**Hand-over after the visit to the electronics assembler**

They put epoxy on circuit boards in small batches, by hand, and the dots vary. They want a floor-standing, enclosed three-axis dispensing machine that an operator loads by hand. We expect to build 150 a year.

**Work**
- Boards up to 300 x 280 mm, and up to 60 mm tall with their fixture; 50 N on the work surface, which lies 800 to 1,000 mm above the floor.
- It finds each board's marks and height itself, anywhere on that area.
- 3 kg of tooling at the needle; 500 mm/s across and in depth, 100 mm/s vertically. A dot repeats within 0.05 mm.
- Epoxy at 3 bar from their 30 cc syringes, through half-inch Luer-lock needles.
- Between boards it checks its dose by weight, to 0.1 mg, and clears the needle, with nobody reaching in.

**Site**
- Body through a 900 mm doorway, with the screen taken off.
- In use at most 1,600 wide, 1,100 deep and 1,600 mm high when shut; 350 kg at most. The floor is uneven.
- 230 V single phase, 900 W; air at 6 bar, G1/4; a 100 mm extraction duct overhead.
- Their 17-inch screen (VESA 100, 12 V) and 404 mm wide keyboard stay at the machine, and swing out of the way.

**Safety**
- The operator sees the work. Once the enclosure is opened or the emergency stop is hit, the axes stop and the syringe loses its pressure.
- Operators wear wrist straps, so the machine needs an earth point.

**Our means**
The usual for a machine builder: own assembly and test, and suppliers for casting, moulding, machining, sheet metal, extrusions, welding, printing, coating, electronics and catalogue parts.

---

**What the brief asks of the axes**

The needle has to reach the whole board, and so does whatever finds the marks. A camera beside the needle costs travel: the two stand 67 mm apart in width and 25 mm in depth. I set the travel between limit switches at 405 mm across and 388 mm in depth. The field that both reach on the table is then 338 x 320 mm. With a half-inch tip the needle stands 74 mm above the table, so a 60 mm fixture passes beneath it.

I accelerate at 0.25 g. The bridge, with carriage, slide and 3 kg of tooling, is estimated at 19.5 kg, so the depth axis needs 19.5 x 2.45 = 48 N plus friction.

**The board stands still and the bridge moves**

The rival is a table that moves in depth under a fixed beam. It would carry less mass. But needle cleaning and weighing must also come under the needle. The weigh cell would then ride on the table, where 0.1 mg is hard to read after each move, or stand beside it and ask for a longer beam. So table and service station are bolted to one deck, and a bridge (Y) carries a carriage (X) and a slide (Z). A beam held at one end would save an upright, but it would twist at the end where the head works.

The beam is 628 mm long, an extrusion 100 mm high with a belt channel, screw bosses and rail pads in its section. The top and bottom walls over its hollow alone give 2 x 30 x 5 x 47.5² = 0.68 million mm⁴. Under carriage, slide and tooling, 83 N at mid-span, it sags 83 x 628³ / (48 x 69,000 x 680,000) = 0.009 mm. Both ends are milled square and dowelled to the uprights, one pin in a hole and one in a slot, so that the pins' spacing cannot jam the joint.

**Belts for X and Y, a screw for Z**

A ball screw of 10 mm lead would turn at 3,000 rpm for 500 mm/s, and one screw at one foot would drag the other foot, 662 mm away. Two belts from one cross shaft pull both feet together. Driven directly, the 0.64 N m motor would give 0.64 x 0.9 / 0.0159 = 36 N, less than the 48 N needed. So there is a toothed-belt reduction first.

| Axis | Reduction | Force, rated / peak | Motor at full speed |
|---|---|---|---|
| Y | 4:1 | 144 / 325 N | 1,200 rpm |
| X | 5:1 | 90 / 200 N | 1,500 rpm |
| Z | 5 mm lead | 180 / 540 N | 1,200 rpm |

X moves about 8.5 kg, which takes 21 N at 0.25 g. Z lifts about 5 kg, or 49 N, and its motor has a power-off brake, because a ball screw runs back under load.

The cross shaft is 15 mm thick. With the head at the far right, about 31 of the 48 N reach the right foot through 538 mm of it, and the twist there amounts to about 0.01 mm at the belt. Tape scales of 5 micron on X and Y close the position loops past the belts' stretch.

From 500 mm/s the Y drive stops in 0.5² / (2 x 325 / 19.5) = 7.5 mm, before the rotor's inertia is counted. The urethane bumpers stand 12 mm behind the switches.

**A flat deck on a welded frame**

The frame is 21 lengths of 50 x 50 x 4 mm steel tube. The 4 mm wall takes an M4 thread directly, so most covers need no nuts. Welding pulls such a frame out of true, so eight pads are faced to one plane after welding, and the 20 mm aluminium deck rests on those. The Y rails sit on milled risers. Machined aluminium plate suits 150 machines a year, since a casting would need a pattern and the same milling afterwards.

The cabinet's covers are 1.5 mm steel, laser cut and mostly folded, and need no press tools. Levelling feet with M16 stems take up the floor.

**A hood that stays up**

The front and part of the top open as one hood, with a 5 mm polycarbonate pane. Two 150 N gas springs act 32 mm from the hinge line when it is shut and 76 mm when it is open at 85 degrees: 9.5 and 23 N m. Pushed in, a gas spring gains about a third, so the first is nearer 13. The hood, estimated at 8 kg, needs about 16 and 12 N m. So it stays open on the springs and should stay shut by its weight, which has to be checked on the scales.

**Dispensing and the service station**

A needle valve takes the syringe's epoxy. Its solenoid screws straight into the air port, so no tube has to fill at each shot. Camera, ring light and height probe ride on the same slide. In front of the table stand a purge cup under vacuum, a needle sensor and a 0.1 mg weigh cell under a draught shield, all within the needle's travel.

**Stopping, cables and air**

Emergency stop and hood switch feed a two-channel safety relay. It drops the dump valve, which vents the syringe, and has the axes braked. After 0.1 s it takes the torque and the 48 V supply away; Y needs about 0.03 s to stop.

Mains stays in the lower cabinet, where the panel's face lies about 600 mm behind the door. The bridge's and the head's lines rise through the deck and run in one cable chain to the bridge and a second to the carriage. The screen runs on 12 V, on an arm with friction pivots.

**Building and servicing it**

The frame is welded, faced and coated. Floor, prewired panels and computer go in, then deck, rails and cross shaft. The bridge is built on a bench, set on its blocks and squared, and only then are the Y pulleys' hubs tightened. The Z unit, head, table, covers and arm follow. The ball nut has 0.4 mm of play in its yoke and is tightened last, with the slide at the top, so that it finds the screw's axis. The X belt's tensioner is reached from behind the beam and from its right end, with the cover on.

**Check against the brief**

- Board area: met, 338 x 320 mm against 300 x 280, for needle, camera and height probe alike; finding the marks is to be tested. Height: met, 74 mm under the needle against 60.
- Table load: met; with all 50 N over one post and a quarter of the table's own 6.7 kg, that post bears 67 N, under 0.2 N/mm² where the alloy yields at about 240. Surface height: met, 883 mm, within 800 to 1,000.
- Speeds: met, at 1,500 rpm at most of the motors' rated 3,000. Tooling: the drives have the force for 3 kg; the head's stiffness under it is to be tested.
- Repeat within 0.05 mm: to be tested.
- Dose by weight and needle clearing: provided; accuracy to be tested on the machine.
- Syringe, needle, screen, keyboard, air and duct: met, at their standard sizes. Screen and keyboard swing through 60 degrees.
- Epoxy at 3 bar: met, by a 0 to 7 bar regulator on the 6 bar supply.
- Doorway: met, 804 of 900 mm over the screw heads, with arm and bracket unbolted.
- Width in use: met, about 1,370 of 1,600 mm at the worst point of the arm's swing. Depth: met, 961 mm from emergency stop to isolator handle, which leaves 139 mm for the mains lead and the air hose to bend. Height: met, about 1,440 of 1,600 mm over the leads on the roof.
- Mass: 270 of 350 kg, estimated; to be weighed.
- Power: the axes deliver 72 + 45 + 18 = 135 W at rated force and full speed. With 120 W of control supply and the 250 W computer that is 505 of 900 W before losses; to be measured. Supply: met, all mains units take 230 V single phase.
- Stop and venting: to be tested; if the regulator holds the syringe's air back, it needs a check valve round it. The lower door has a lock but no switch; no axis lies behind it, but the buyer must say whether it has to stop them too; if so, it needs a safety switch like the hood's.
- Wrist-strap earth point: met, on the front. View of the work: met, through a 674 x 473 mm window. Uneven floor: each of the four feet has about 29 mm of lift left; how much the floor needs is to be asked.

Weak spots that stay open:
- The last 6 mm of Z travel lie below the table's top. They serve short needles, but only a taught soft limit protects the table until the lower stop is set 6 mm higher.
- The right 52 mm of the table carries work that the needle cannot reach.
- X and Y have no brakes. After a power cut they coast, at worst to the bumpers; whether those take the bridge's 2.4 J has to be worked out, or brakes added.
- The Y scale reads the right foot only. If dots at the far left don't repeat, the left foot needs a scale too.
- The plugs of the X and Y switches on the input board are alike. A swap crosses signals, so each switch is tripped by hand before the first run.

design.py (build123d, millimetres) builds the pieces and their assembly, and ends with product, the parts list, where each made piece names the folder of its shop programs. Its other words: bodies: what moves as one, the first standing still; joins: how the copies of a body hold; joints: a tree, each at 0 in the pose drawn; after: joints that move first; holds_by: the pair that keeps a setting, or hand, or load; stops: copies that meet at the end of a range; loops: pins that close a linkage; couples: gears, screws, belts and cables; cables: drawn only; order: each copy with the way it comes from, and how far; show: about six seconds of the product at work; carries: the load of its use; yearly: how many are made in a year; spec: the ratings, loads, sizes and flows of such a product; drives: what moves each axis; tools: tool points with their payload; unit: two parts of one bought reducer or screw. Part 1 of 6:

FILE: design.py
"""Enclosed three-axis batch dispenser: a bridge (Y) carries a carriage (X), which carries a slide (Z) with valve and camera."""

import functools
import math

from build123d import *


# ---------------------------------------------------------------- sizes

# Cabinet
HALF = 400  # half the width
BACK = 440  # half the depth of the lower cabinet
FRONT = -460  # the upper front overhangs the lower one
LOW, SEAM, TOP = 110, 685, 1370
SHEET, CHASSIS, BRACKET = 1.5, 2.5, 2  # covers, inner panels, brackets; each bend's inside radius is the thickness
GAP = 2  # between neighbouring panels
WING = 38  # flange of the side panels, beside hood and roof
MIDDLE = HALF - WING - GAP  # half the width of hood, fascia, roof and rear panels
RETURN = 18  # depth of the hood's and the fascia's edges

# Welded frame
TUBE, TUBE_WALL, TUBE_CORNER = 50, 4, 6  # the wall holds one diameter of an M4 thread
RIVET_NUTS = {5: (7, 10, 1, 11.5), 6: (9, 13, 1.5, 13)}  # for larger screws: body, flange, its height, length as set
OUT_X, OUT_Y = HALF - SHEET, BACK - SHEET
IN_X, IN_Y = OUT_X - TUBE, OUT_Y - TUBE
POST_X, POST_Y = OUT_X - TUBE / 2, OUT_Y - TUBE / 2
FRAME_LOW, FRAME_TOP = 116, TOP - SHEET
POST_TOP = TOP - 4
BASE_Z, MID_Z, BEARER_Z, ARM_RAIL_Z, ROOF_Z = FRAME_LOW + TUBE / 2, 675, 735, 1255, FRAME_TOP - TUBE / 2
FLOOR_Z = FRAME_LOW + TUBE
BEARER_Y = 190
FOOT_PLATE, FOOT_PLATE_T, FOOT_INSET = 100, 12, 8
PAD, PAD_T, PAD_STOCK, PAD_OFFSET = (36, 50), 10, 12, 8.5  # the deck's pads, and how far their holes lie off the tubes' middles
PAD_SPAN = (240, 300)  # between the pads of a bearer, and of a side rail

# Feet
FOOT_X, FOOT_Y, FOOT_PAD, FOOT_STEM, FOOT_HEIGHT = 332, 374, 116, 16, 145

# Door
DOOR_HALF, DOOR_LOW, DOOR_TOP, DOOR_DEPTH, DOOR_GAP = 255, 170, 577, 15, 3
OPENING = DOOR_HALF + DOOR_GAP
JAMB_X, JAMB_LENGTH = OPENING + TUBE / 2, MID_Z - TUBE / 2 - FLOOR_Z
HEADER_TOP = MID_Z + TUBE / 2
FRONT_SCREW_X, HEADER_SCREW_X, FRONT_SCREW_Z = 267, 113, (673, 627)
HINGE_HALF, HINGE_LENGTH, HINGE_RISE, HINGE_HOLE, HINGE_PITCH = 17, 62, 5, 11, 40
DOOR_HINGE_X, DOOR_HINGE_Z = -DOOR_HALF - DOOR_GAP / 2, (228, 519)
LATCH_X, LATCH_Z, LATCH_D = 231, 372, 20
LATCH_GRIP = BACK - IN_Y + 0.5  # the cam closes behind the jamb, whose round corner leads it in

# Fascia and control strip
FASCIA_TOP, FASCIA_LIP, FASCIA_FOOT = 841, 45, 68
FASCIA_LOW = SEAM + 3  # no finger passes between its lips and its foot
CONSOLE_HALF, DRIVER_HOLE, APRON_FOOT = IN_X - 2.5, 11, 16
STRIP_W, STRIP_H, STRIP_Z = 424, 114, 774
STRIP_FACE = FRONT - BRACKET
STRIP_WINDOW, STRIP_STUDS = (390, 102), (408, 90)
DISPLAY, GAUGE, START, STOP, EMERGENCY = (-166, 799), (-5, 798), (147, 807), (177, 807), (162, 766)
REGULATORS, AIR_SWITCH, PILOT, EARTH_POINT = ((-166, 749), (-5, 749)), (-68, 749), (162, 733), (-300, 808)
BUTTON_D, GAUGE_D, REGULATOR_D, SMALL_D, DISPLAY_CUT = 22, 28, 22, 8, 31  # IEC 60947-5-1 buttons take a 22.3 hole
PANEL_PLAY = 0.3

# Hood
HOOD_LOW = FASCIA_TOP + GAP
HOOD_HINGE_Y, HOOD_HINGE_X, HOOD_OPEN = -179, 288, 85  # the hood's top and hinges
WINDOW_W, WINDOW_H, WINDOW_Z = 674, 473, 1105.5
PANE_W, PANE_H, PANE_T = 712, 513, 5
PANE_ROWS = (WINDOW_Z - 248.5, WINDOW_Z + 248.5)
PANE_CORNER_X, PULL_SCREW_X, RETAINER_W = 349, 22, 16
PULL_W, PULL_H, PULL_DEPTH, PULL_BASE = 66, 22, 24, 10
STRUT_X, STRUT_FOOT, STRUT_HEAD = 337, (-400, 1060), (-245, 1325)  # (y, z) of the gas springs' eyes
STRUT_TUBE, STRUT_EYE, STRUT_PIN = 170, 10, 8
STRUT_POST_X = IN_X - RIVET_NUTS[5][2]
STRUT_COLLAR = STRUT_POST_X - STRUT_X - STRUT_EYE / 2 - 0.2
STRUT_WEB_X = 2 * STRUT_X - STRUT_POST_X
RIB_FRONT, RIB_T, RIB_FLANGE, RIB_TAB, RIB_DEPTH = FRONT + SHEET + PANE_T + BRACKET, 3, 66, 30, (78, 54)  # the hood's ribs
RIB_L, RIB_STUD_Z, RIB_SCREWS = HOOD_HINGE_Y - 4 - RIB_FRONT, 1300, (300, (-420, -305))
INTERLOCK_Y, INTERLOCK_Z = -360, ROOF_Z - 3  # the switch lies 4 under its magnet
COLLAR_D, COLLAR_H, COLLAR_Y, GRILLE_PITCH, GRILLE_SLOT = 100, 50, 290, 9, 6  # exhaust
ROOF_GLAND, ROOF_GLAND_D, LEAD_PITCH = (-235, -82), 40, 9  # split, so that the monitor's plugs pass
CAP_SCREW_X, CAP_SCREW_Z = 384, 1350  # the screw at the top of each front corner

# Deck
DECK_X, DECK_Y, DECK_T = 395, 385, 20
DECK = BEARER_Z + TUBE / 2 + PAD_T + DECK_T  # it rests on eight pads, which are milled to one plane in the welded frame
DECK_OPENING, SERVICE_OPENING = (256, 25, 50, 60), (-75, -335, 50, 24)  # x, y, width, length


class Guide:
    """A profile rail and its blocks, by the catalogue."""

    def __init__(self, rail, pitch, hole, block, holes, thread):
        self.width, self.height = rail
        self.pitch, (self.hole, self.sink, self.sink_depth) = pitch, hole
        self.block_w, self.block_h, self.block_l, self.skirt = block
        self.holes, (self.thread, self.thread_depth) = holes, thread

    def stations(self, length):
        count = int((length - 20) // self.pitch) + 1
        return [(k - (count - 1) / 2) * self.pitch for k in range(count)]

    def block_holes(self):
        return [(a * self.holes[0] / 2, b * self.holes[1] / 2) for a in (-1, 1) for b in (-1, 1)]


class Servo:
    """A brushless servo motor, by the catalogue."""

    def __init__(self, side, length, flange, pilot, circle, hole, shaft):
        self.side, self.length, self.flange, self.pilot, self.hole = side, length, flange, pilot, hole
        self.shaft, self.shaft_length = shaft
        self.holes = [(a * circle / math.sqrt(8), b * circle / math.sqrt(8)) for a in (-1, 1) for b in (-1, 1)]


class Pulley:
    """An HTD pulley with a clamp hub, for a belt up to 10 wide, by the catalogue."""

    def __init__(self, teeth, pitch, bore):
        self.teeth, self.pitch, self.bore, self.hub = teeth, pitch, bore, bore + 16
        self.radius = teeth * pitch / math.pi / 2 - {3: 0.38, 5: 0.57}[pitch]
        self.screw = (bore / 2 + 4, -SLIT / 2, HUB_SCREW)  # where the clamp's screw enters its thread


# Guides, motors and belts
Y_GUIDE = Guide((15, 12.5), 60, (4.5, 7.5, 5.3), (34, 24, 57, 4.5), (26, 26), (4, 6))
X_GUIDE = Guide((12, 8), 25, (3.5, 6, 4.5), (27, 13, 35, 3), (15, 20), (3, 4))
Z_GUIDE = Guide((24, 8.5), 40, (4.5, 8, 4.5), (40, 14, 46, 3.4), (15, 28), (3, 4))
Y_SERVO = Servo(60, 100, 7, 50, 70, 5.5, (11, 30))
X_SERVO = Servo(40, 88, 5, 30, 46, 4.5, (8, 25))
Z_SERVO = Servo(40, 95, 5, 30, 46, 4.5, (8, 25))
PULLEY_HALF, PULLEY_FACE, PULLEY_HUB, SLIT, HUB_GRIP = 7, 5.5, 10, 1, 5
HUB_SCREW = PULLEY_HALF + (PULLEY_HUB + SLIT) / 2
Y_PULLEY, Y_WHEEL, Y_PINION = Pulley(20, 5, 15), Pulley(80, 3, 15), Pulley(20, 3, 11)
X_PULLEY, X_WHEEL, X_PINION = Pulley(20, 5, 8), Pulley(80, 3, 8), Pulley(16, 3, 8)
BELT_W, BELT_T, BELT_R, STAGE_W, STAGE_T = 10, 1.7, Y_PULLEY.radius, 9, 1.2
CLAMP_L, CLAMP_W, CLAMP_T, CLAMP_HOLES, CLAMP_TEETH = 64, 26, 4, (44, 18), 12  # each end of a long belt lies in six grooves
IDLER_COLLAR = 4.5
BEARING_608, BEARING_6001 = (8, 12.5, 22, 7), (12, 17.1, 28, 8)  # bore, inner ring, outside, width
SEAT_TIGHT, BOND_PLAY = 0.01, 0.02  # an outer ring that stands still (N7); a ring that is bonded
IDLER_OFFSET = IDLER_COLLAR + BEARING_608[3] / 2
ANGLE_H, ANGLE_W, ANGLE_T = 80, 50, 12  # stock angle of the three Y brackets
CHAIN_W, CHAIN_H, CHAIN_WALL, CHAIN_LINK, CHAIN_SLOT = 40, 20, 3, 20, 27
SWITCH_L, SWITCH_W, SWITCH_H, SWITCH_HOLE, SWITCH_GAP, HOME_GAP = 28, 12, 7, 18, 1.5, 16
TRIP, RAIL_SPARE = 12, 5
BLOCK_STEEL = 0.72  # of a guide block's length; the rest is its plastic end caps
TAPE_W, TAPE_T = 8, 0.3
WASHERS = {5: 1, 6: 1.6}  # ISO 7089, on the slots that set the belts' tension

# Y axis
Y_LIMITS = (-332, 56)  # needle and camera both reach the whole depth of the table
Y_RANGE = (Y_LIMITS[0] - TRIP, Y_LIMITS[1] + TRIP)
BRIDGE_Y, RAIL_X = 145, 331
Y_BLOCK_SPAN = 190
Y_STROKE = Y_RANGE[1] - Y_RANGE[0]
Y_RAIL_L, Y_RAIL_Y = Y_BLOCK_SPAN + Y_STROKE + 2 * RAIL_SPARE, BRIDGE_Y + sum(Y_RANGE) / 2
RISER_L, RISER_IN, RISER_OUT, RISER_H, RISER_LEDGE, Y_SWITCH_RISE = 650, 26, 36, 25, 2.5, 10
Y_RAIL_Z = DECK + RISER_H
LEDGE_Z = Y_RAIL_Z + RISER_LEDGE
SHOE_Z, SHOE_L, SHOE_T, SHOE_TAB = Y_RAIL_Z + Y_GUIDE.block_h, 180, 12, CLAMP_L + 6
SHOE_TOP = SHOE_Z + SHOE_T
Y_BELT_X, Y_AXIS_Z = 297, SHOE_TOP - BELT_R
Y_BRACKET_X = Y_BELT_X + IDLER_OFFSET
Y_SHAFT_Y, Y_IDLER_Y, Y_CENTRES, Y_STAGE_X = 358, -344.5, 100.9, -241
Y_MOTOR_X, Y_MOTOR_Y = Y_STAGE_X + 21, Y_SHAFT_Y - Y_CENTRES
Y_BRACKET_L, Y_MOTOR_BRACKET_L, Y_TENSIONER_L, ANGLE_HOLE = 46, 70, 36, 33
JACK_Z, JACK_L, JACK_THREAD = 15, 50, 12  # a screw in each tensioner bears on the riser's end
Y_BUMPER = (15, 15, 6)  # diameter, height, stud
Y_STOP, Y_STOP_X, Y_STOP_BOLTS, Y_BUMPER_Z = (32, 14, 40), 322, 20, SHOE_Z + 8
Y_CHAIN_X, Y_CHAIN_R, Y_CHAIN_LOOP, Y_CHAIN_FIXED, Y_CHAIN_MOVING = 256, 40, -80, -20, 160
Y_SHELF_Z = DECK + 2 * Y_CHAIN_R

# Bridge
UPRIGHT_W, UPRIGHT_D, BRIDGE_TOP = 38, 84, 1117
UPRIGHT_IN = RAIL_X - UPRIGHT_W / 2
UPRIGHT_WEB, UPRIGHT_WALL, UPRIGHT_SOLE, BEAM_STEP = 9, 5, 22, 2
BEAM_Y, BEAM_Z, BEAM_HALF = 130, 1052, UPRIGHT_IN + BEAM_STEP  # BEAM_Y: the rails' seats
BEAM_H, BEAM_D, BEAM_WALL, BEAM_SHOULDER, CHANNEL_H, CHANNEL_D = 100, 55, 5, 1.5, 54, 15  # section
BEAM_TOP, BEAM_LOW, BEAM_BACK = BEAM_Z + BEAM_H / 2, BEAM_Z - BEAM_H / 2, BEAM_Y + BEAM_D
BEAM_ENDS = [(y, z) for y in (8, 46) for z in (-42, 42)]
BEAM_DOWELS = [(14, z) for z in (-32.5, 32.5)]
TROUGH_X, TROUGH_Z, TROUGH_W, TROUGH_WALLS, TROUGH_SCREWS = (-205, 225), BEAM_LOW + 2, 42, (46, 24), (-180, 10, 200)  # the cable tray behind the beam
COVER_H, COVER_T, COVER_LIP, COVER_POST, COVER_POST_X = 146, 1, 6, 30, 296
COVER_Y = BEAM_Y - COVER_POST - COVER_T

# X axis
X_LIMITS = (-304, 101)  # needle and camera both reach 338 of the table's width, from its left edge
X_RANGE = (X_LIMITS[0] - TRIP, X_LIMITS[1] + TRIP)
HEAD_X, HEAD_W, X_RAIL_GAP, X_BLOCK_SPAN = 119, 114, 70, 100
X_STROKE = X_RANGE[1] - X_RANGE[0]
X_RAIL_L, X_RAIL_X = X_BLOCK_SPAN + X_STROKE + 2 * RAIL_SPARE, HEAD_X + sum(X_RANGE) / 2
X_RAIL_Z = (BEAM_Z - X_RAIL_GAP / 2, BEAM_Z + X_RAIL_GAP / 2)
X_SHAFT_X, X_IDLER_X, X_CENTRES = -283, 277, 100.3
TENSIONER_L, TENSIONER_W, TENSIONER_T, TENSIONER_SLOTS, SLOT_TRAVEL, X_JACK_Z = 62, 24, 6, 50, 5, 7.5
TENSIONER_X = [X_IDLER_X + k * TENSIONER_SLOTS / 2 for k in (-1, 0, 1)]
X_BELT_Y = BEAM_Y + CHANNEL_D - TENSIONER_T - IDLER_OFFSET
DRIVE_PLATE_W, DRIVE_PLATE_T, DRIVE_PLATE_HOLES = 54, 8, (38, 64)
CARTRIDGE_D, CARTRIDGE_L, CARTRIDGE_RIM, CARTRIDGE_FLANGE, X_SHAFT_COLLAR, WHEEL_BOSS = 28, 54, 2, (32, 3), 3, 3
CARTRIDGE_BACK = BEAM_BACK + DRIVE_PLATE_T + CARTRIDGE_RIM
X_STAGE_Y = CARTRIDGE_BACK + WHEEL_BOSS + PULLEY_HALF
X_SHAFT_ENDS = (X_BELT_Y - PULLEY_HALF - PULLEY_HUB, X_STAGE_Y + PULLEY_HALF + PULLEY_HUB)
X_BUMPER, X_BUMPER_Z = (12, 25, 5), BEAM_Z - 22
X_STOP_POST = BEAM_HALF + HEAD_X - HEAD_W / 2 + X_RANGE[0] - X_BUMPER[1]  # carries the left bumper past the pulley
CARRIAGE_Y, CARRIAGE_T, CARRIAGE_H, LUG_H, LUG_D = BEAM_Y - X_GUIDE.block_h, 8, 180, 14, 13
GRIP_X, GRIP_H = HEAD_X - 25, 20
X_CHAIN_Y, X_CHAIN_R, X_CHAIN_LOOP, X_CHAIN_FIXED, X_CHAIN_MOVING = 167, 55, 210, 30, 130
X_SHELF_Z = BEAM_TOP + 2 * X_CHAIN_R

# Z axis
Z_RANGE = (-80, 0)  # its last 6 lie below the table's top: reserve for thin work and short needles
SMALL_BUMPER = (12, 12, 5)
Z_BASE_T, Z_BASE_LOW, Z_BASE_TOP = 10, BEAM_Z - CARRIAGE_H / 2, 1190
Z_BASE_BACK = CARRIAGE_Y - CARRIAGE_T - LUG_D
Z_BASE_Y = Z_BASE_BACK - Z_BASE_T
Z_RAIL_X, SLIDE_Z, Z_BLOCK_SPAN, Z_SWITCH_RISE = 92, 1105, 100, 15
Z_RAIL_L, Z_RAIL_Z = Z_BLOCK_SPAN + Z_RANGE[1] - Z_RANGE[0], SLIDE_Z + sum(Z_RANGE) / 2
SLIDE_Y, SLIDE_T, SLIDE_X, SLIDE_LOW = Z_BASE_Y - Z_GUIDE.block_h, 10, (54, 124), 990
SLIDE_FACE = SLIDE_Y - SLIDE_T
SCREW_X, SCREW_Y, SCREW_D, SCREW_LEAD, SCREW_LOW = 150, 62, 10, 5, 958
HOUSING_Z, HOUSING_W, HOUSING_FRONT, HOUSING_H, HOUSING_SHOULDER = 1082, 44, 21, 61, 3
THRUST_H, RETAINER_T, RETAINER_HOLES, THRUST_NIP = 2 * BEARING_608[3], 3, 26, 0.3  # the outer rings stand proud, so that the retainer clamps them
COUPLING_Z, COUPLING_D, COUPLING_L, COUPLING_HUB, COUPLING_GRIP, SCREW_END = 1106, 22, 22, 8, 4, 6
COUPLING_SCREWS = [(7, -SLIT / 2, z) for z in (COUPLING_HUB / 2 - 0.5, COUPLING_L - COUPLING_HUB / 2 + 0.5)]
COUPLING_WINDOW = (22, COUPLING_L + 4)
NUT_Z, NUT_D, NUT_L, NUT_FLANGE, NUT_HOLES, YOKE_T = 1050, 23, 22, 6, 32, 16
NUT_PLAY = 0.4  # in the yoke: the nut finds the screw's axis, and is tightened last, with the slide at the top
YOKE_X, YOKE_Y, YOKE_KEY = (106, 172), (-1, 78), 2  # the yoke sits in a pocket of the slide
YOKE_SEAT = SLIDE_FACE + YOKE_KEY

# Head
HEAD_COVER_X, HEAD_COVER_Z, HEAD_FRONT = (101.5, HEAD_X + HEAD_W / 2 + SHEET), (1068, 1214), -5
SHROUD_X, SHROUD_Z = (104, 174), (990, 1066)
CAMERA_X, CAMERA_Y, LENS_D, LENS_L = 139, 24, 30, 62
FILTER_D, RING_H = 27, 12  # the ring light screws into the lens's M27 x 0.5 filter thread
VALVE_X, VALVE_D, BLOCK_Z, VALVE_Z = 72, 26, 995, (1021, 1075)
NEEDLE_L, CANNULA_L = 30, 12.7  # a half-inch Luer tip
NEEDLE_Z = BLOCK_Z - 8 - NEEDLE_L
VALVE_HOLES, VALVE_HOLE_Z, VALVE_PORT_Z = 17, 10, 34  # its screws pass beside the stem, below the air chamber
VALVE_Y = SLIDE_FACE - VALVE_D / 2
SYRINGE_Y, SYRINGE_D, SYRINGE_Z, SYRINGE_L = 14, 25, 1020, 125
HOLDER_Z, HOLDER_W, HOLDER_T, HOLDER_FRONT, HOLDER_BORE = 1092, 34, 10, -5, 26.6  # takes 30 cc barrels of 25 to 26
PROBE_X, PROBE_Z, PROBE_D, PROBE_H = 95.5, 1005, 18, 48
PROBE_TAB, PROBE_SCREW_Z, PROBE_TRAVEL = 4, (37, 51), 15  # a slot sets its height to the needle in use
HEAD_BOARD, HEAD_BOARD_AT, BOARD_T, BOARD_INSET = (64, 44), (141, 1180), 1.6, 4
HEAD_STANDOFF, IO_STANDOFF = 8, 10
HEAD_PLUGS = ((0, 15), (13, -15), (0, -15), (-12, -15), (-22, 0))  # trunk, probe, ring light, Z switch, valve solenoid

# Table and service station
TABLE_W, TABLE_D, TABLE_T, TABLE_AT, TABLE_TOP = 390, 320, 20, (30, -80), 883
TABLE_POSTS, TABLE_GRID, POST_D = (350, 280), 50, 24
TABLE_POST_H = TABLE_TOP - TABLE_T - DECK
SERVICE_W, SERVICE_D, SERVICE_T, SERVICE_AT, SERVICE_Z = 126, 64, 12, (-4, -278), 850
SERVICE_TOP = SERVICE_Z + SERVICE_T
SERVICE_POST_X, PURGE_X, TOUCH_X, SCALE_X = (0, 42), -48, -20, 26
CUP_D, CUP_NECK, CUP_BORE, CUP_H, CUP_FLOOR = 34, 30, 22, 20, 11
LID_D, LID_H, LID_T, LID_PLAY, LID_GRIPS, BOOT_D = 36, 21, 4, 0.2, (9, 13), 8
LID_SEAL, LID_GROOVE = (26, 2), (26.7, 2.8)
SEAL_Z, LINER_D, LINER_H = 15.5, 20, 14
SCALE_H, SCALE_RIM, SHIELD_D, SHIELD_H, SHIELD_T, SHIELD_HOLE = 22, 30, 34, 14, 2, 6

# Electrics and air
PAN_X, PAN_Y, PAN_TOP = 395, 384, FLOOR_Z + CHASSIS
PANEL_X, PANEL_Z, PANEL_FACE, PANEL_FOOT = (-112, 324), (PAN_TOP, BEARER_Z + 15), BEARER_Y - TUBE / 2 - CHASSIS, 24  # within arm's reach of the door
PANEL_SCREW_X = (PANEL_X[0] + 30, PANEL_X[1] - 50)
VENT_AT, VENT_SLOTS = (160, -240), (4, 8)
AMPLIFIER_X, AMPLIFIER_Z = (-60, 0, 60), 560
IO_BOARD, IO_BOARD_AT, IO_PLUG_PITCH, IO_PLUG_ROW, IO_LINK = (160, 100), (220, 560), 19, 42, (-40, -11)
PIN_PITCH = {"XH": 2.5, "PH": 2}  # JST plugs
DIN_Z, DIN_X, DIN_L, DIN_H = 370, 105, 410, 7.5  # EN 60715 top-hat rail, 35 x 7.5
DIN_UNITS = {  # x, width, height, depth
    "Breaker": (-65, 36, 85, 70),
    "Drive supply": (10, 86, 125, 128),
    "Control supply": (85, 40, 125, 113),
    "Contactor": (140, 45, 78, 80),
    "Safety relay": (185, 22.5, 100, 115),
    "Terminal row": (255, 96, 56, 44),
}
FILTER_AT, EARTH_BAR_AT, EARTH_TERMINALS = (-40, 235), (95, 210), 10
STUD_Z, UPPER_STUD_Z, LUG_T = 215, 1150, 1.5  # earth studs of the covers; a ring terminal with its toothed washer
COMPUTER_AT, COMPUTER = (-170, -170), (180, 360, 320)
AIR_X, AIR_Y, AIR_L, AIR_H, AIR_FOOT = -325, 190, 280, 260, 32
AIR_UNITS = {"Air filter": (290, 330), "Dump valve": (215, 375), "Valve manifold": (110, 355), "Ejector": (130, 250)}  # y, z
FAN_X, FAN_Z, FAN, FAN_HOLES = -240, (310, 540), 120, 105
ISOLATOR_AT, MAINS_GLAND, AIR_INLET = (-145, 425), (-150, 205), (-300, 205)
G_QUARTER = 13.16  # ISO 228 G1/4, 19 threads an inch
LAMP_L, LAMP_HOLES = 560, 580
DUCT_Y, DUCT_Z, DUCT_W = POST_Y, (800, 1300), 36

# Monitor arm
ARM_X, ARM_Y, ARM_Z, ARM_TUBE, ARM_WALL, ARM_SWING = -442, -200, (1269, 1335), 25, 2, 60
CLEVIS_Z, CLEVIS_W, CLEVIS_T, CLEVIS_HOLES = (1226, 1366), 68, 4, (44, (ARM_RAIL_Z, 1338))
ARM_SLEEVE_D, PIVOT_D, ARM_ROOT, ARM_STOP_R, STOP_PIN, WASHER_T = 18, 10, 15, 22, 10, 2
ARM_SLEEVE_L = CLEVIS_Z[1] - CLEVIS_Z[0] - 2 * (CLEVIS_T + WASHER_T)
MONITOR_X, MONITOR_ROLL, ROLL_LIMIT, ROLL_STOP_R = -690, 5, 6, 34
ARM_PLATE, ARM_PLATE_T = (60, 100), 6
ARM_L = ARM_X + ARM_ROOT - MONITOR_X + ARM_PLATE[0] / 2 + 5
ARM_PLATE_Y = ARM_Y - ARM_TUBE / 2
MONITOR_W, MONITOR_H, MONITOR_DROP, VESA, VESA_BOSS = 385, 290, 60, 100, 10  # VESA 100, M4
CARRIER_W, CARRIER_T, CARRIER_FOOT = 150, 5, 150
TRAY_DROP, TRAY_SLOPE, TRAY_DEPTH, TRAY_X, TRAY_T, TRAY_LIP = 254, 5, 187, (-206, 235), 3, 12
PRONG_X, PRONG_W = (-110, 220), 30
DISC_SPRING = (10.2, 23, 1.25, 1.55)  # EN 16983: bore, outside, thickness, and its height as fitted, 1.9 when free; a pair presses with 1.7 kN
KEYBOARD = (404, 145, 16)


# ---------------------------------------------------------------- places

UP, DOWN, RIGHT, LEFT, REAR, FORE = (0, 0, 1), (0, 0, -1), (1, 0, 0), (-1, 0, 0), (0, 1, 0), (0, -1, 0)
SIDES = (1, -1)


def facing_plane(point, way, x_way=None):
    return Plane(point, x_way or (REAR if abs(way[0]) == 1 else RIGHT), way)


def facing(point, way, x_way=None):
    """The place at a point whose z axis looks that way."""
    return facing_plane(point, way, x_way).location


def row(way, points, frame=Location()):
    return [frame * facing(point, way) for point in points]


def pair(x, y, z):
    """One copy at the right, and one turned about at the left."""
    return [Pos(x, y, z), Pos(-x, y, z) * Rot(0, 0, 180)]


def outward(x, points):
    """Places on the faces at +x and -x that look outward; a negative x looks inward."""
    return [facing((s * x, y, z), (s, 0, 0)) for s in SIDES for y, z in points]


def corners(u, v, at=(0, 0)):
    return [(at[0] + a * u / 2, at[1] + b * v / 2) for a in (-1, 1) for b in (-1, 1)]


def opposite(place):
    return [place, Rot(0, 0, 180) * place]


def on_strip(*points, depth=0):
    return row(FORE, [(x, STRIP_FACE + depth, z) for x, z in points])


def behind_strip(*points):
    return row(REAR, [(x, FRONT, z) for x, z in points])


def on_panel(*points, rise=0):
    return row(FORE, [(x, PANEL_FACE - rise, z) for x, z in points])


def block_places(middle, span, guide):
    return [middle - (span - guide.block_l) / 2, middle + (span - guide.block_l) / 2]


def on_blocks(name, guide):
    return [place * Pos(u, v, guide.block_h) for place in AT[name] for u, v in guide.block_holes()]


def along_rails(name, stations):
    return [place * Pos(s, 0, 0) for place in AT[name] for s in stations]


def on_flange(name, servo):
    return [AT[name][0] * facing((u, v, 0), DOWN) for u, v in servo.holes]


def on_hinges(name, side):
    return [place * facing((side * HINGE_HOLE, 0, s * HINGE_PITCH / 2), FORE) for place in AT[name] for s in SIDES]


def across_slit(place, point):
    """The place of a clamp's screw, on the far side of its slit."""
    return place * facing(point, REAR)


def on_hubs(name, pulley):
    return [across_slit(place, pulley.screw) for place in AT[name]]


def spring_pair(place):
    """Two disc springs, rim to rim, on that face."""
    return [place * Pos(0, 0, DISC_SPRING[3]) * Rot(180, 0, 0), place * Pos(0, 0, DISC_SPRING[3])]


def strut_length(angle):
    """From eye to eye, with the hood open by that angle."""
    head = Vector(0, STRUT_HEAD[0] - HOOD_HINGE_Y, STRUT_HEAD[1] - TOP - HINGE_RISE).rotate(Axis.X, -angle)
    return math.dist((head.Y + HOOD_HINGE_Y, head.Z + TOP + HINGE_RISE), STRUT_FOOT)


STRUT_SHUT, STRUT_STROKE = strut_length(0), strut_length(HOOD_OPEN) - strut_length(0)
STRUT_WAY = (0, (STRUT_HEAD[0] - STRUT_FOOT[0]) / STRUT_SHUT, (STRUT_HEAD[1] - STRUT_FOOT[1]) / STRUT_SHUT)
ROLL_AT = (MONITOR_X, ARM_PLATE_Y - ARM_PLATE_T - WASHER_T, sum(ARM_Z) / 2)
CARRIER = Pos(ROLL_AT) * Rot(0, -MONITOR_ROLL, 0)  # the monitor and its tray, on their friction pivot
TRAY = Pos(0, -CARRIER_T, -TRAY_DROP) * Rot(TRAY_SLOPE, 0, 0)  # the tray's top face, on the carrier
DOOR_Z = (DOOR_LOW + DOOR_TOP) / 2
LATCH = facing((LATCH_X, -BACK, LATCH_Z), FORE)
HINGE_RAIL_Y = HOOD_HINGE_Y + GAP + TUBE / 2
SCREW_AXIS = (SCREW_X, SCREW_Y)
X_IDLER = facing((X_IDLER_X, X_BELT_Y, BEAM_Z), FORE)
Y_IDLERS = outward(-Y_BELT_X, [(Y_IDLER_Y, Y_AXIS_Z)])[::-1]
Y_BEARINGS = outward(Y_BRACKET_X, [(Y_SHAFT_Y, Y_AXIS_Z)])
X_BEARINGS = row(REAR, [(X_SHAFT_X, CARTRIDGE_BACK - y, BEAM_Z) for y in (CARTRIDGE_L, BEARING_608[3])])
Z_BEARINGS = [Pos(*SCREW_AXIS, HOUSING_Z + k * BEARING_608[3]) for k in (0, 1)]
IDLER_BEARINGS = [place * Pos(0, 0, -BEARING_608[3] / 2) for place in (*Y_IDLERS, X_IDLER)]
Y_MOTOR = facing((Y_MOTOR_X, Y_MOTOR_Y, Y_AXIS_Z), LEFT, UP)
X_MOTOR = facing((X_SHAFT_X, BEAM_BACK, BEAM_Z - X_CENTRES), REAR)
Z_MOTOR = facing((*SCREW_AXIS, HOUSING_Z + HOUSING_H), DOWN, LEFT)
DOOR_HINGES = [Pos(DOOR_HINGE_X, -BACK, z) for z in DOOR_HINGE_Z]
HOOD_HINGES = [facing((s * HOOD_HINGE_X, HOOD_HINGE_Y, TOP), RIGHT, FORE) for s in SIDES]
Z_RAIL_ENDS = [Z_RAIL_Z - Z_RAIL_L / 2, Z_RAIL_Z + Z_RAIL_L / 2]
Y_TRIPS = [BRIDGE_Y + y + e * (Y_BLOCK_SPAN - (1 - BLOCK_STEEL) * Y_GUIDE.block_l) / 2 for y, e in zip(Y_LIMITS, (-1, 1))]  # the switches see the blocks' steel
X_TRIPS = [HEAD_X + x + e * HEAD_W / 2 for x, e in zip(X_LIMITS, (-1, 1))]  # and the carriage's edges
Y_STOPS = [facing((s * Y_STOP_X, BRIDGE_Y + y + e * (SHOE_L / 2 + Y_BUMPER[1]), Y_RAIL_Z), UP, (e, 0, 0)) for s in SIDES for y, e in zip(Y_RANGE, (-1, 1))]
DECK_PADS = [  # each looks outward along its x axis
    *[facing((x, y, BEARER_Z + TUBE / 2), UP, (0, math.copysign(1, y), 0)) for x, y in corners(PAD_SPAN[0], 2 * BEARER_Y)],
    *[facing((x, y, BEARER_Z + TUBE / 2), UP, (math.copysign(1, x), 0, 0)) for x, y in corners(2 * POST_X, PAD_SPAN[1])],
]
VALVE_PORT = facing((VALVE_X - VALVE_D / 2, VALVE_Y, VALVE_Z[0] + VALVE_PORT_Z), LEFT, UP)
ROLL_BACK = facing((MONITOR_X, ARM_PLATE_Y, ROLL_AT[2]), REAR)
ARM_FOOT = facing((ARM_X, ARM_Y, CLEVIS_Z[0]), DOWN)
IO_HOLES = corners(IO_BOARD[0] - 2 * BOARD_INSET, IO_BOARD[1] - 2 * BOARD_INSET, IO_BOARD_AT)
HEAD_BOARD_HOLES = corners(HEAD_BOARD[0] - 2 * BOARD_INSET, HEAD_BOARD[1] - 2 * BOARD_INSET, HEAD_BOARD_AT)
PANE_STUDS = [(s * PANE_CORNER_X, PANE_ROWS[0]) for s in SIDES] + [(s * x, z) for x, z in ((PULL_SCREW_X, PANE_ROWS[1]), (PANE_CORNER_X, RIB_STUD_Z)) for s in SIDES]
PANE_SCREWS = [(s * PANE_CORNER_X, PANE_ROWS[1]) for s in SIDES]
PANE_BACK = FRONT + SHEET + PANE_T
LIP_SCREWS = [(x, FRONT + FASCIA_LIP - 9) for x in (-280, 0, 280)]
TABLE_LEGS = corners(*TABLE_POSTS, TABLE_AT)
EARTHED = {  # the covers, each with an earth stud of its own
    "Door": facing((-200, -BACK, STUD_Z), REAR),
    "Lower rear panel": facing((-215, BACK, STUD_Z), FORE),
    "Right lower side": facing((HALF, 355, STUD_Z), LEFT),
    "Left lower side": facing((-HALF, 355, STUD_Z), RIGHT),
    "Hood": facing((235, -215, TOP), DOWN),
    "Fascia": facing((300, FRONT, 760), REAR),
    "Roof": facing((235, 330, TOP), DOWN),
    "Upper rear panel": facing((235, BACK, 1250), FORE),
    "Right upper side": facing((HALF, 330, UPPER_STUD_Z), LEFT),
    "Left upper side": facing((-HALF, 330, UPPER_STUD_Z), RIGHT),
}

# Where the copies of each piece stand.
AT = {
    # frame
    "Post": [Pos(a * POST_X, b * POST_Y, (FRAME_LOW + POST_TOP) / 2) * Rot(0, 0, 90 * k) for k, (a, b) in enumerate(((1, 1), (-1, 1), (-1, -1), (1, -1)))],
    "Base side rail": opposite(facing((POST_X, 0, BASE_Z), REAR)),
    "Deck side rail": opposite(facing((POST_X, 0, BEARER_Z), REAR)),
    "Roof side rail": opposite(facing((POST_X, 0, ROOF_Z), REAR)),
    "Arm rail": [facing((-POST_X, 0, ARM_RAIL_Z), REAR)],
    "Base cross rail": opposite(facing((0, POST_Y, BASE_Z), RIGHT)),
    "Mid cross rail": opposite(facing((0, POST_Y, MID_Z), RIGHT)),
    "Deck bearer": opposite(facing((0, BEARER_Y, BEARER_Z), RIGHT)),
    "Roof cross rail": [facing((0, y, ROOF_Z), RIGHT) for y in (POST_Y, HINGE_RAIL_Y)],
    "Jamb": [Pos(s * JAMB_X, -POST_Y, FLOOR_Z + JAMB_LENGTH / 2) * Rot(0, 90 - 90 * s, 0) for s in SIDES],
    "Foot plate": [Pos(a * FOOT_X, b * FOOT_Y, FRAME_LOW - FOOT_PLATE_T) * Rot(0, 0, 90 * k) for k, (a, b) in enumerate(((1, 1), (-1, 1), (-1, -1), (1, -1)))],
    "Levelling foot": [Pos(x, y, 0) for x, y in corners(2 * FOOT_X, 2 * FOOT_Y)],
    "Foot nut": row(DOWN, [(x, y, FRAME_LOW - FOOT_PLATE_T) for x, y in corners(2 * FOOT_X, 2 * FOOT_Y)]),
    "Deck pad": DECK_PADS,
    # covers
    "Right upper side": [Pos(HALF, 0, SEAM)],
    "Left upper side": [Pos(-HALF, 0, SEAM)],
    "Right lower side": [Pos(HALF, 0, LOW)],
    "Left lower side": [Pos(-HALF, 0, LOW)],
    "Corner standoff": row(FORE, [(s * CAP_SCREW_X, -OUT_Y, CAP_SCREW_Z) for s in SIDES]),
    "Roof": [Pos(0, 0, FRAME_TOP)],
    "Exhaust collar": [Pos(0, COLLAR_Y, TOP)],
    "Upper rear panel": [Pos(0, OUT_Y, MID_Z)],
    "Lower rear panel": [Pos(0, OUT_Y, LOW)],
    "Header": [Pos(0, -BACK, HEADER_TOP)],
    "Sill": [Pos(0, -BACK, LOW)],
    "Door": [Pos(0, -BACK, DOOR_Z)],
    "Door hinge base": DOOR_HINGES,
    "Door hinge leaf": DOOR_HINGES,
    "Door hinge nut": row(REAR, [(DOOR_HINGE_X + HINGE_HOLE, -OUT_Y, z + s * HINGE_PITCH / 2) for z in DOOR_HINGE_Z for s in SIDES]),
    "Latch housing": [LATCH],
    "Latch handle": [LATCH],
    "Latch key": [LATCH],
    "Latch nut": [LATCH * facing((0, 0, -SHEET), DOWN)],
    "Latch cam": [LATCH * Pos(0, 0, -LATCH_GRIP)],
    # console
    "Fascia": [Pos(0, FRONT, FASCIA_LOW)],
    "Apron": [Pos(0, -DECK_Y, DECK)],
    "Apron nut": row(DOWN, [(x, y, FASCIA_TOP - 2 * SHEET) for x, y in LIP_SCREWS]),
    "Control strip": on_strip((0, STRIP_Z), depth=BRACKET),
    "Strip stud": row(REAR, [(x, STRIP_FACE, z) for x, z in corners(*STRIP_STUDS, (0, STRIP_Z))]),
    "Strip nut": row(REAR, [(x, FRONT + SHEET, z) for x, z in corners(*STRIP_STUDS, (0, STRIP_Z))]),
    "Start button": on_strip(START),
    "Stop button": on_strip(STOP),
    "Emergency stop": on_strip(EMERGENCY),
    "Emergency collar": on_strip(EMERGENCY),
    "Button nut": behind_strip(START, STOP, EMERGENCY),
    "Pressure display": on_strip(DISPLAY),
    "Pressure gauge": on_strip(GAUGE),
    "Gauge nut": behind_strip(GAUGE),
    "Regulator": on_strip(*REGULATORS, depth=BRACKET),
    "Regulator nut": on_strip(*REGULATORS),
    "Air switch": on_strip(AIR_SWITCH),
    "Pilot lamp": on_strip(PILOT),
    "Earth point": on_strip(EARTH_POINT, depth=BRACKET),
    "Small panel nut": behind_strip(AIR_SWITCH, PILOT) + row(REAR, [(EARTH_POINT[0], FRONT + SHEET, EARTH_POINT[1])]),
    # hood
    "Hood": [Pos(0, FRONT, TOP)],
    "Pane": [facing((0, PANE_BACK, WINDOW_Z), FORE)],
    "Pane retainer": row(REAR, [(0, PANE_BACK, z) for z in PANE_ROWS]),
    "Pane stud": row(REAR, [(x, FRONT, z) for x, z in PANE_STUDS]),
    "Rib spacer": row(REAR, [(s * PANE_CORNER_X, PANE_BACK, RIB_STUD_Z) for s in SIDES]),
    "Hood pull": [Pos(0, FRONT, HOOD_LOW)],
    "Hood hinge base": HOOD_HINGES,
    "Hood hinge leaf": HOOD_HINGES,
    "Right hood rib": [Pos(STRUT_WEB_X, RIB_FRONT, FRAME_TOP)],
    "Left hood rib": [Pos(-STRUT_WEB_X, RIB_FRONT, FRAME_TOP)],
    "Strut nut": outward(RIB_T - STRUT_WEB_X, [STRUT_HEAD])[::-1],
    "Upper strut bush": outward(STRUT_WEB_X, [STRUT_HEAD]),
    "Lower strut bush": outward(-STRUT_POST_X, [STRUT_FOOT])[::-1],
    "Strut rod": [facing((s * STRUT_X, *STRUT_FOOT), STRUT_WAY) for s in SIDES],
    "Strut tube": [facing((s * STRUT_X, *STRUT_HEAD), STRUT_WAY) for s in SIDES],
    "Hood switch": [facing((IN_X, INTERLOCK_Y, INTERLOCK_Z), LEFT)],
    "Hood magnet": [facing((IN_X - 13, INTERLOCK_Y, FRAME_TOP), DOWN, REAR)],
    # Y axis
    "Deck": [Pos(0, 0, DECK)],
    "Riser": pair(RAIL_X, Y_RAIL_Y, DECK),
    "Riser dowel": [Pos(s * RAIL_X, Y_RAIL_Y + y, DECK - 10) for s in SIDES for y in (-180, 180)],
    "Y rail": [facing((s * RAIL_X, Y_RAIL_Y, Y_RAIL_Z), UP, REAR) for s in SIDES],
    "Y block": [facing((s * RAIL_X, y, Y_RAIL_Z), UP, REAR) for s in SIDES for y in block_places(BRIDGE_Y, Y_BLOCK_SPAN, Y_GUIDE)],
    "Y stop": Y_STOPS,
    "Y bumper": [place * facing((0, 0, Y_BUMPER_Z - Y_RAIL_Z), FORE) for place in Y_STOPS],
    "Y switch": [facing((-RAIL_X - Y_GUIDE.block_w / 2 - SWITCH_GAP, y, LEDGE_Z + Y_SWITCH_RISE), UP, LEFT) for y in (Y_TRIPS[0], Y_TRIPS[1] - HOME_GAP, Y_TRIPS[1])],
    "Y scale": [facing((RAIL_X + UPRIGHT_W / 2 + 7, Y_RAIL_Y, LEDGE_Z), UP, REAR)],
    "Y read head": [facing((RAIL_X + UPRIGHT_W / 2, BRIDGE_Y, SHOE_Z + SHOE_T / 2), RIGHT, FORE)],
    "Shaft housing": pair(Y_BRACKET_X, Y_SHAFT_Y, DECK),
    "Y tensioner": pair(Y_BRACKET_X, Y_IDLER_Y, DECK),
    "Y motor bracket": [Pos(Y_MOTOR_X, Y_MOTOR_Y, DECK) * Rot(0, 0, 180)],
    "Y motor": [Y_MOTOR],
    "Y rotor": [Y_MOTOR],
    "Y pinion": [facing((Y_STAGE_X, Y_MOTOR_Y, Y_AXIS_Z), RIGHT, UP)],
    "Y wheel": [facing((Y_STAGE_X, Y_SHAFT_Y, Y_AXIS_Z), RIGHT, UP)],
    "Y stage belt": [facing((Y_STAGE_X, Y_SHAFT_Y, Y_AXIS_Z), RIGHT, FORE)],
    "Cross shaft": [facing((0, Y_SHAFT_Y, Y_AXIS_Z), RIGHT, UP)],
    "Y bearing inner": Y_BEARINGS,
    "Y bearing outer": Y_BEARINGS,
    "Y pulley": [facing((s * Y_BELT_X, Y_SHAFT_Y, Y_AXIS_Z), (-s, 0, 0), UP) for s in SIDES],
    "Y belt": [facing((s * Y_BELT_X, Y_SHAFT_Y, Y_AXIS_Z), RIGHT, FORE) for s in SIDES],
    "Idler": [*Y_IDLERS, X_IDLER],
    "Idler bearing inner": IDLER_BEARINGS,
    "Idler bearing outer": IDLER_BEARINGS,
    "Idler pin": [place * Pos(0, 0, -IDLER_OFFSET) for place in (*Y_IDLERS, X_IDLER)],
    "Y chain end": [facing((Y_CHAIN_X, y, z), UP, FORE) for y, z in ((Y_CHAIN_FIXED, DECK), (Y_CHAIN_MOVING, Y_SHELF_Z))],
    # bridge
    "Bridge shoe": pair(RAIL_X, BRIDGE_Y, SHOE_Z),
    "Shoe dowel": [Pos(s * (RAIL_X + 10), BRIDGE_Y + y, SHOE_TOP - 8) for s in SIDES for y in (-10, 10)],
    "Belt clamp": [facing((s * Y_BELT_X, BRIDGE_Y, SHOE_TOP), UP, REAR) for s in SIDES] + [Pos(GRIP_X, X_BELT_Y, BEAM_Z + BELT_R)],
    "Right upright": [Pos(RAIL_X, BRIDGE_Y, SHOE_TOP)],
    "Left upright": [Pos(-RAIL_X, BRIDGE_Y, SHOE_TOP)],
    "Y chain bracket": [Pos(UPRIGHT_IN, Y_CHAIN_MOVING - 10, Y_SHELF_Z)],
    "Beam": [Pos(0, BEAM_Y, BEAM_Z)],
    "Beam dowel": outward(BEAM_HALF - 10, [(BEAM_Y + y, BEAM_Z + z) for y, z in BEAM_DOWELS]),
    "Cable tray": [Pos(0, BEAM_BACK, TROUGH_Z)],
    "Beam cover": [Pos(0, COVER_Y, BEAM_Z)],
    "Cover standoff": row(FORE, [(s * COVER_POST_X, BEAM_Y, z) for s in SIDES for z in X_RAIL_Z]),
    # X axis
    "X rail": row(FORE, [(X_RAIL_X, BEAM_Y, z) for z in X_RAIL_Z]),
    "X block": row(FORE, [(x, BEAM_Y, z) for z in X_RAIL_Z for x in block_places(HEAD_X, X_BLOCK_SPAN, X_GUIDE)]),
    "X stop post": [facing((-BEAM_HALF, CARRIAGE_Y - CARRIAGE_T / 2, X_BUMPER_Z), RIGHT)],
    "X bumper": [facing((x, CARRIAGE_Y - CARRIAGE_T / 2, X_BUMPER_Z), way) for x, way in ((X_STOP_POST - BEAM_HALF, RIGHT), (BEAM_HALF, LEFT))],
    "X switch": [facing((x, CARRIAGE_Y + SWITCH_GAP, BEAM_LOW), DOWN, REAR) for x in (X_TRIPS[0], X_TRIPS[0] + HOME_GAP, X_TRIPS[1])],
    "X scale": [facing((X_RAIL_X, BEAM_Y + 14, BEAM_LOW), DOWN)],
    "X read head": [facing((HEAD_X, CARRIAGE_Y, BEAM_LOW - 9), REAR)],
    "X drive plate": [facing((X_SHAFT_X, BEAM_BACK, BEAM_Z), REAR)],
    "Bearing cartridge": [facing((X_SHAFT_X, CARTRIDGE_BACK, BEAM_Z), FORE)],
    "X bearing inner": X_BEARINGS,
    "X bearing outer": X_BEARINGS,
    "Countershaft": [facing((X_SHAFT_X, X_SHAFT_ENDS[0], BEAM_Z), REAR, LEFT)],
    "X pulley": [facing((X_SHAFT_X, X_BELT_Y, BEAM_Z), FORE, UP)],
    "X wheel": [facing((X_SHAFT_X, X_STAGE_Y, BEAM_Z), REAR, UP)],
    "X pinion": [facing((X_SHAFT_X, X_STAGE_Y, BEAM_Z - X_CENTRES), FORE)],
    "X motor": [X_MOTOR],
    "X rotor": [X_MOTOR],
    "X stage belt": [facing((X_SHAFT_X, X_STAGE_Y, BEAM_Z), REAR, DOWN)],
    "X belt": [facing((X_SHAFT_X, X_BELT_Y, BEAM_Z), FORE)],
    "X tensioner": [facing((X_IDLER_X, BEAM_Y + CHANNEL_D, BEAM_Z), FORE)],
    "X chain end": [Pos(X_CHAIN_FIXED, X_CHAIN_Y, BEAM_TOP), Pos(X_CHAIN_MOVING, X_CHAIN_Y, X_SHELF_Z)],
    "Carriage": [Pos(HEAD_X, CARRIAGE_Y, BEAM_Z)],
    "Belt grip": [Pos(GRIP_X, X_BELT_Y, BEAM_Z + BELT_R)],
    # Z axis
    "Z base": [Pos(HEAD_X, Z_BASE_Y, BEAM_Z)],
    "Z base dowel": row(FORE, [(HEAD_X, Z_BASE_BACK + 8, BEAM_Z + s * (CARRIAGE_H - LUG_H) / 2) for s in SIDES]),
    "Z rail": [facing((Z_RAIL_X, Z_BASE_Y, Z_RAIL_Z), FORE, UP)],

    "Z block": [facing((Z_RAIL_X, Z_BASE_Y, z), FORE, UP) for z in block_places(SLIDE_Z, Z_BLOCK_SPAN, Z_GUIDE)],
    "Z bumper": row(FORE, [(Z_RAIL_X, Z_BASE_Y, z + e * SMALL_BUMPER[0] / 2) for z, e in zip(Z_RAIL_ENDS, (-1, 1))]),
    "Z switch": [facing((Z_RAIL_X + 15, Z_BASE_Y - Z_SWITCH_RISE, Z_RAIL_ENDS[1] + SWITCH_GAP), FORE, UP)],  # it sees the slide's top edge
    "Z housing": [Pos(*SCREW_AXIS, HOUSING_Z)],
    "Z bearing inner": Z_BEARINGS,
    "Z bearing outer": Z_BEARINGS,
    "Bearing retainer": [Pos(*SCREW_AXIS, HOUSING_Z - RETAINER_T)],
    "Ball screw": [Pos(*SCREW_AXIS, HOUSING_Z)],
    "Ball nut": [Pos(*SCREW_AXIS, NUT_Z)],
    "Bearing locknut": [Pos(*SCREW_AXIS, HOUSING_Z + THRUST_H)],
    "Coupling": [facing((*SCREW_AXIS, COUPLING_Z), UP, LEFT)],
    "Z motor": [Z_MOTOR],
    "Z rotor": [Z_MOTOR],
    "Slide": [Pos(Z_RAIL_X, SLIDE_Y, SLIDE_Z)],
    "Nut yoke": [Pos(*SCREW_AXIS, NUT_Z)],
    # head
    "Head cover": [Pos(HEAD_COVER_X[0], HEAD_FRONT, HEAD_COVER_Z[0])],
    "Camera shroud": [Pos(CAMERA_X, YOKE_Y[0] - COVER_T, SHROUD_Z[0])],
    "X chain bracket": [Pos(HEAD_BOARD_AT[0], Z_BASE_BACK, X_SHELF_Z)],
    "Head standoff": row(REAR, [(x, Z_BASE_BACK, z) for x, z in HEAD_BOARD_HOLES]),
    "Head board": row(REAR, [(HEAD_BOARD_AT[0], Z_BASE_BACK + HEAD_STANDOFF, HEAD_BOARD_AT[1])]),
    "Camera": [Pos(CAMERA_X, CAMERA_Y, NUT_Z + YOKE_T)],
    "Ring light": [Pos(CAMERA_X, CAMERA_Y, NUT_Z + YOKE_T - LENS_L - RING_H)],
    "Height probe": [Pos(PROBE_X, SLIDE_FACE, PROBE_Z)],
    "Valve cylinder": [Pos(VALVE_X, VALVE_Y, VALVE_Z[0])],
    "Valve micrometer": [Pos(VALVE_X, VALVE_Y, VALVE_Z[1])],
    "Valve block": [Pos(VALVE_X, VALVE_Y, BLOCK_Z)],
    "Valve solenoid": [VALVE_PORT],
    "Needle": [Pos(VALVE_X, VALVE_Y, NEEDLE_Z)],
    "Syringe": [Pos(VALVE_X, SYRINGE_Y, SYRINGE_Z)],
    "Syringe holder": [Pos(VALVE_X, SYRINGE_Y, HOLDER_Z)],
    "Thumb screw": [facing((VALVE_X, SYRINGE_Y - SYRINGE_D / 2, HOLDER_Z + HOLDER_T / 2), FORE)],
    # table and service station
    "Table": [Pos(*TABLE_AT, TABLE_TOP)],
    "Table post": [Pos(x, y, DECK) for x, y in TABLE_LEGS],
    "Service plate": [Pos(*SERVICE_AT, SERVICE_TOP)],
    "Service post": [Pos(x, SERVICE_AT[1], DECK) for x in SERVICE_POST_X],
    "Purge cup": [Pos(PURGE_X, SERVICE_AT[1], SERVICE_TOP)],
    "Purge lid": [Pos(PURGE_X, SERVICE_AT[1], SERVICE_TOP + CUP_FLOOR)],
    "Purge liner": [Pos(PURGE_X, SERVICE_AT[1], SERVICE_TOP + CUP_FLOOR)],
    "Lid seal": [Pos(PURGE_X, SERVICE_AT[1], SERVICE_TOP + SEAL_Z)],
    "Purge boot": [Pos(PURGE_X, SERVICE_AT[1], SERVICE_TOP + CUP_FLOOR + LID_H)],
    "Vacuum fitting": [facing((PURGE_X, SERVICE_AT[1], SERVICE_Z), DOWN)],
    "Needle sensor": [Pos(TOUCH_X, SERVICE_AT[1], SERVICE_TOP)],
    "Weigh scale": [Pos(SCALE_X, SERVICE_AT[1], SERVICE_TOP)],
    "Scale shield": [Pos(SCALE_X, SERVICE_AT[1], SERVICE_TOP + SCALE_H)],
    # electrics and air
    "Floor pan": [Pos(0, 0, FLOOR_Z)],
    "Electrical panel": [Pos(0, PANEL_FACE, PANEL_Z[0])],
    "Amplifier": on_panel(*[(x, AMPLIFIER_Z) for x in AMPLIFIER_X]),
    "IO standoff": on_panel(*IO_HOLES, rise=-CHASSIS),
    "IO board": on_panel(IO_BOARD_AT, rise=IO_STANDOFF - CHASSIS),
    "DIN rail": on_panel((DIN_X, DIN_Z)),
    **{name: on_panel((unit[0], DIN_Z), rise=DIN_H) for name, unit in DIN_UNITS.items()},
    "Mains filter": on_panel(FILTER_AT),
    "Earth bar": on_panel(EARTH_BAR_AT),
    "Earth stud": list(EARTHED.values()),
    "Computer": [Pos(*COMPUTER_AT, PAN_TOP)],
    "Air panel": [Pos(AIR_X, AIR_Y, PAN_TOP)],
    **{name: [facing((AIR_X, y, z), RIGHT)] for name, (y, z) in AIR_UNITS.items()},
    "Fan": row(FORE, [(FAN_X, OUT_Y, z) for z in FAN_Z]),
    "Fan filter": row(REAR, [(FAN_X, BACK, z) for z in FAN_Z]),
    "Isolator": row(REAR, [(ISOLATOR_AT[0], OUT_Y, ISOLATOR_AT[1])]),
    "Isolator handle": row(REAR, [(ISOLATOR_AT[0], BACK, ISOLATOR_AT[1])]),
    "Gland": [facing((MAINS_GLAND[0], BACK, MAINS_GLAND[1]), REAR)],
    "Roof gland": [Pos(*ROOF_GLAND, TOP)],
    "Roof gland nut": [facing((*ROOF_GLAND, FRAME_TOP), DOWN)],
    "Air inlet": row(REAR, [(AIR_INLET[0], BACK, AIR_INLET[1])]),
    "Gland nut": row(FORE, [(x, OUT_Y, z) for x, z in (MAINS_GLAND, AIR_INLET)]),
    "Work lamp": [facing((0, HINGE_RAIL_Y + TUBE / 2, ROOF_Z), REAR)],
    "Wiring duct": [facing((IN_X, DUCT_Y, sum(DUCT_Z) / 2), LEFT, UP)],
    # monitor arm
    "Arm clevis": [Pos(ARM_X, ARM_Y, CLEVIS_Z[0])],
    "Arm sleeve": [Pos(ARM_X, ARM_Y, CLEVIS_Z[0] + CLEVIS_T + WASHER_T)],
    "Arm tube": [facing((ARM_X, ARM_Y, z), LEFT) for z in ARM_Z],
    "Arm plate": [facing((MONITOR_X, ARM_PLATE_Y, ROLL_AT[2]), FORE)],
    "Arm washer": [Pos(ARM_X, ARM_Y, z) for z in (CLEVIS_Z[0] + CLEVIS_T, CLEVIS_Z[1] - CLEVIS_T - WASHER_T)],
    "Arm spring": spring_pair(ARM_FOOT),
    "Arm nut": [ARM_FOOT * Pos(0, 0, 2 * DISC_SPRING[3])],
    "Arm stop pin": [Pos(ARM_X - ARM_STOP_R, ARM_Y, CLEVIS_Z[1] - 45)],
    "Friction disc": [facing(ROLL_AT, REAR)],
    "Roll washer": [ROLL_BACK],
    "Spring seat": [ROLL_BACK * Pos(0, 0, WASHER_T)],
    "Roll spring": spring_pair(ROLL_BACK * Pos(0, 0, 2 * WASHER_T)),
    "Roll nut": [ROLL_BACK * Pos(0, 0, 2 * WASHER_T + 2 * DISC_SPRING[3])],
    "Monitor carrier": [CARRIER],
    "Keyboard tray": [CARRIER * TRAY],
    "Monitor": [CARRIER * facing((0, -CARRIER_T, -MONITOR_DROP), FORE)],
    "Keyboard": [CARRIER * TRAY * Pos(0, KEYBOARD[1] / 2 + 2 * TRAY_T - TRAY_DEPTH, 0)],
}
AT["Lens set screw"] = [facing((CAMERA_X, CAMERA_Y - LENS_D / 2 - 5, NUT_Z + YOKE_T / 2), FORE)]

# Each set of screws: its size, the thickness that it grips, and its places on the face that it enters.
# The lens's set screw, and all screws of the three axes and of the latch, go in with thread-locker.
SCREWS = {
    # covers
    "Upper side screw": ("ISO7380 M4x8", SHEET, outward(OUT_X, [(y, z) for y in (-POST_Y, 0, POST_Y) for z in (BEARER_Z, ROOF_Z)])),
    "Lower side screw": ("ISO7380 M4x8", SHEET, outward(OUT_X, [(y, z) for y in (-POST_Y, POST_Y) for z in (BASE_Z, 650)] + [(0, BASE_Z)])),
    "Corner screw": ("ISO7380 M4x8", SHEET, row(FORE, [(s * CAP_SCREW_X, FRONT + SHEET, CAP_SCREW_Z) for s in SIDES])),
    "Front screw": ("ISO7380 M4x8", SHEET, row(FORE, [(s * FRONT_SCREW_X, -OUT_Y, z) for s in SIDES for z in FRONT_SCREW_Z])),
    "Header screw": ("ISO7380 M4x8", SHEET, row(FORE, [(s * HEADER_SCREW_X, -OUT_Y, FRONT_SCREW_Z[0]) for s in SIDES])),
    "Sill screw": ("ISO7380 M4x8", SHEET, row(UP, [(s * 200, -405, FLOOR_Z) for s in SIDES])),
    "Roof screw": ("ISO7380 M4x8", SHEET, row(UP, [(x, y, FRAME_TOP) for x in (-320, 0, 320) for y in (HINGE_RAIL_Y, POST_Y)])),
    "Upper rear screw": ("ISO7380 M4x8", SHEET, row(REAR, [(x, OUT_Y, z) for x in (-310, 0, 310) for z in (MID_Z + 12, ROOF_Z)])),
    "Lower rear screw": ("ISO7380 M4x8", SHEET, row(REAR, [(x, OUT_Y, z) for x in (-310, 0, 310) for z in (MID_Z - 12, BASE_Z)])),
    "Fascia screw": ("ISO7380 M4x8", SHEET, row(UP, [(s * 235, FRONT + FASCIA_FOOT - 10, HEADER_TOP) for s in SIDES])),
    "Lip screw": ("ISO7380 M4x8", 2 * SHEET, row(UP, [(x, y, FASCIA_TOP - 2 * SHEET) for x, y in LIP_SCREWS])),
    "Apron screw": ("ISO7380 M4x8", SHEET, row(UP, [(x, APRON_FOOT / 2 - DECK_Y, DECK) for x in (-260, 0, 260)])),
    "Door post screw": ("ISO10642 M4x12", HINGE_RISE + SHEET, [place * Pos(0, 0, -SHEET) for place in on_hinges("Door hinge base", -1)]),
    "Door leaf screw": ("ISO10642 M4x12", HINGE_RISE + SHEET, [place * Pos(0, 0, -SHEET) for place in on_hinges("Door hinge leaf", 1)]),
    "Cam screw": ("ISO7380 M4x10", 3, [LATCH * facing((0, 0, -LATCH_GRIP), DOWN)]),
    "Hood post screw": ("ISO10642 M4x12", HINGE_RISE + SHEET, [place * Pos(0, 0, -SHEET) for place in on_hinges("Hood hinge base", -1)]),
    "Hood leaf screw": ("ISO10642 M4x16", HINGE_RISE + SHEET + RIB_T, [place * Pos(0, 0, -SHEET - RIB_T) for place in on_hinges("Hood hinge leaf", 1)]),
    "Rib screw": ("ISO7380 M4x10", SHEET + RIB_T, row(UP, [(s * RIB_SCREWS[0], y, FRAME_TOP - RIB_T) for s in SIDES for y in RIB_SCREWS[1]])),
    "Pane screw": ("ISO7380 M4x16", RIB_FRONT + RIB_T - FRONT, row(FORE, [(x, RIB_FRONT + RIB_T, z) for x, z in PANE_SCREWS])),
    "Pull screw": ("ISO7380 M4x16", SHEET + PANE_T + BRACKET, row(REAR, [(s * PULL_SCREW_X, FRONT, PANE_ROWS[0]) for s in SIDES])),
    "Upper strut screw": ("ISO7380 M5x25", STRUT_COLLAR + STRUT_EYE + 0.4, AT["Upper strut bush"]),
    "Lower strut screw": ("ISO7380 M5x30", STRUT_COLLAR + STRUT_EYE + 0.4, AT["Lower strut bush"]),
    "Hood switch screw": ("ISO7380 M4x10", 4, [AT["Hood switch"][0] * Pos(s * 19, 0, 0) for s in SIDES]),
    "Hood magnet screw": ("ISO7380 M4x8", SHEET, row(DOWN, [(s * 15, 0, 0) for s in SIDES], AT["Hood magnet"][0])),
    # Y axis
    "Deck bolt": ("ISO4762 M6x20", 12, [place * Pos(PAD_OFFSET, 0, PAD_T) for place in DECK_PADS]),
    "Riser bolt": ("ISO4762 M6x30", 18, row(UP, [(s * RAIL_X, Y_RAIL_Y + y, DECK) for s in SIDES for y in (-240, -60, 60, 240)])),
    "Y rail screw": ("ISO4762 M4x16", Y_GUIDE.height - Y_GUIDE.sink_depth, along_rails("Y rail", Y_GUIDE.stations(Y_RAIL_L))),
    "Y switch screw": ("ISO4762 M3x25", SWITCH_H + Y_SWITCH_RISE, [place * Pos(SWITCH_HOLE - 6, 0, -Y_SWITCH_RISE) for place in AT["Y switch"]]),
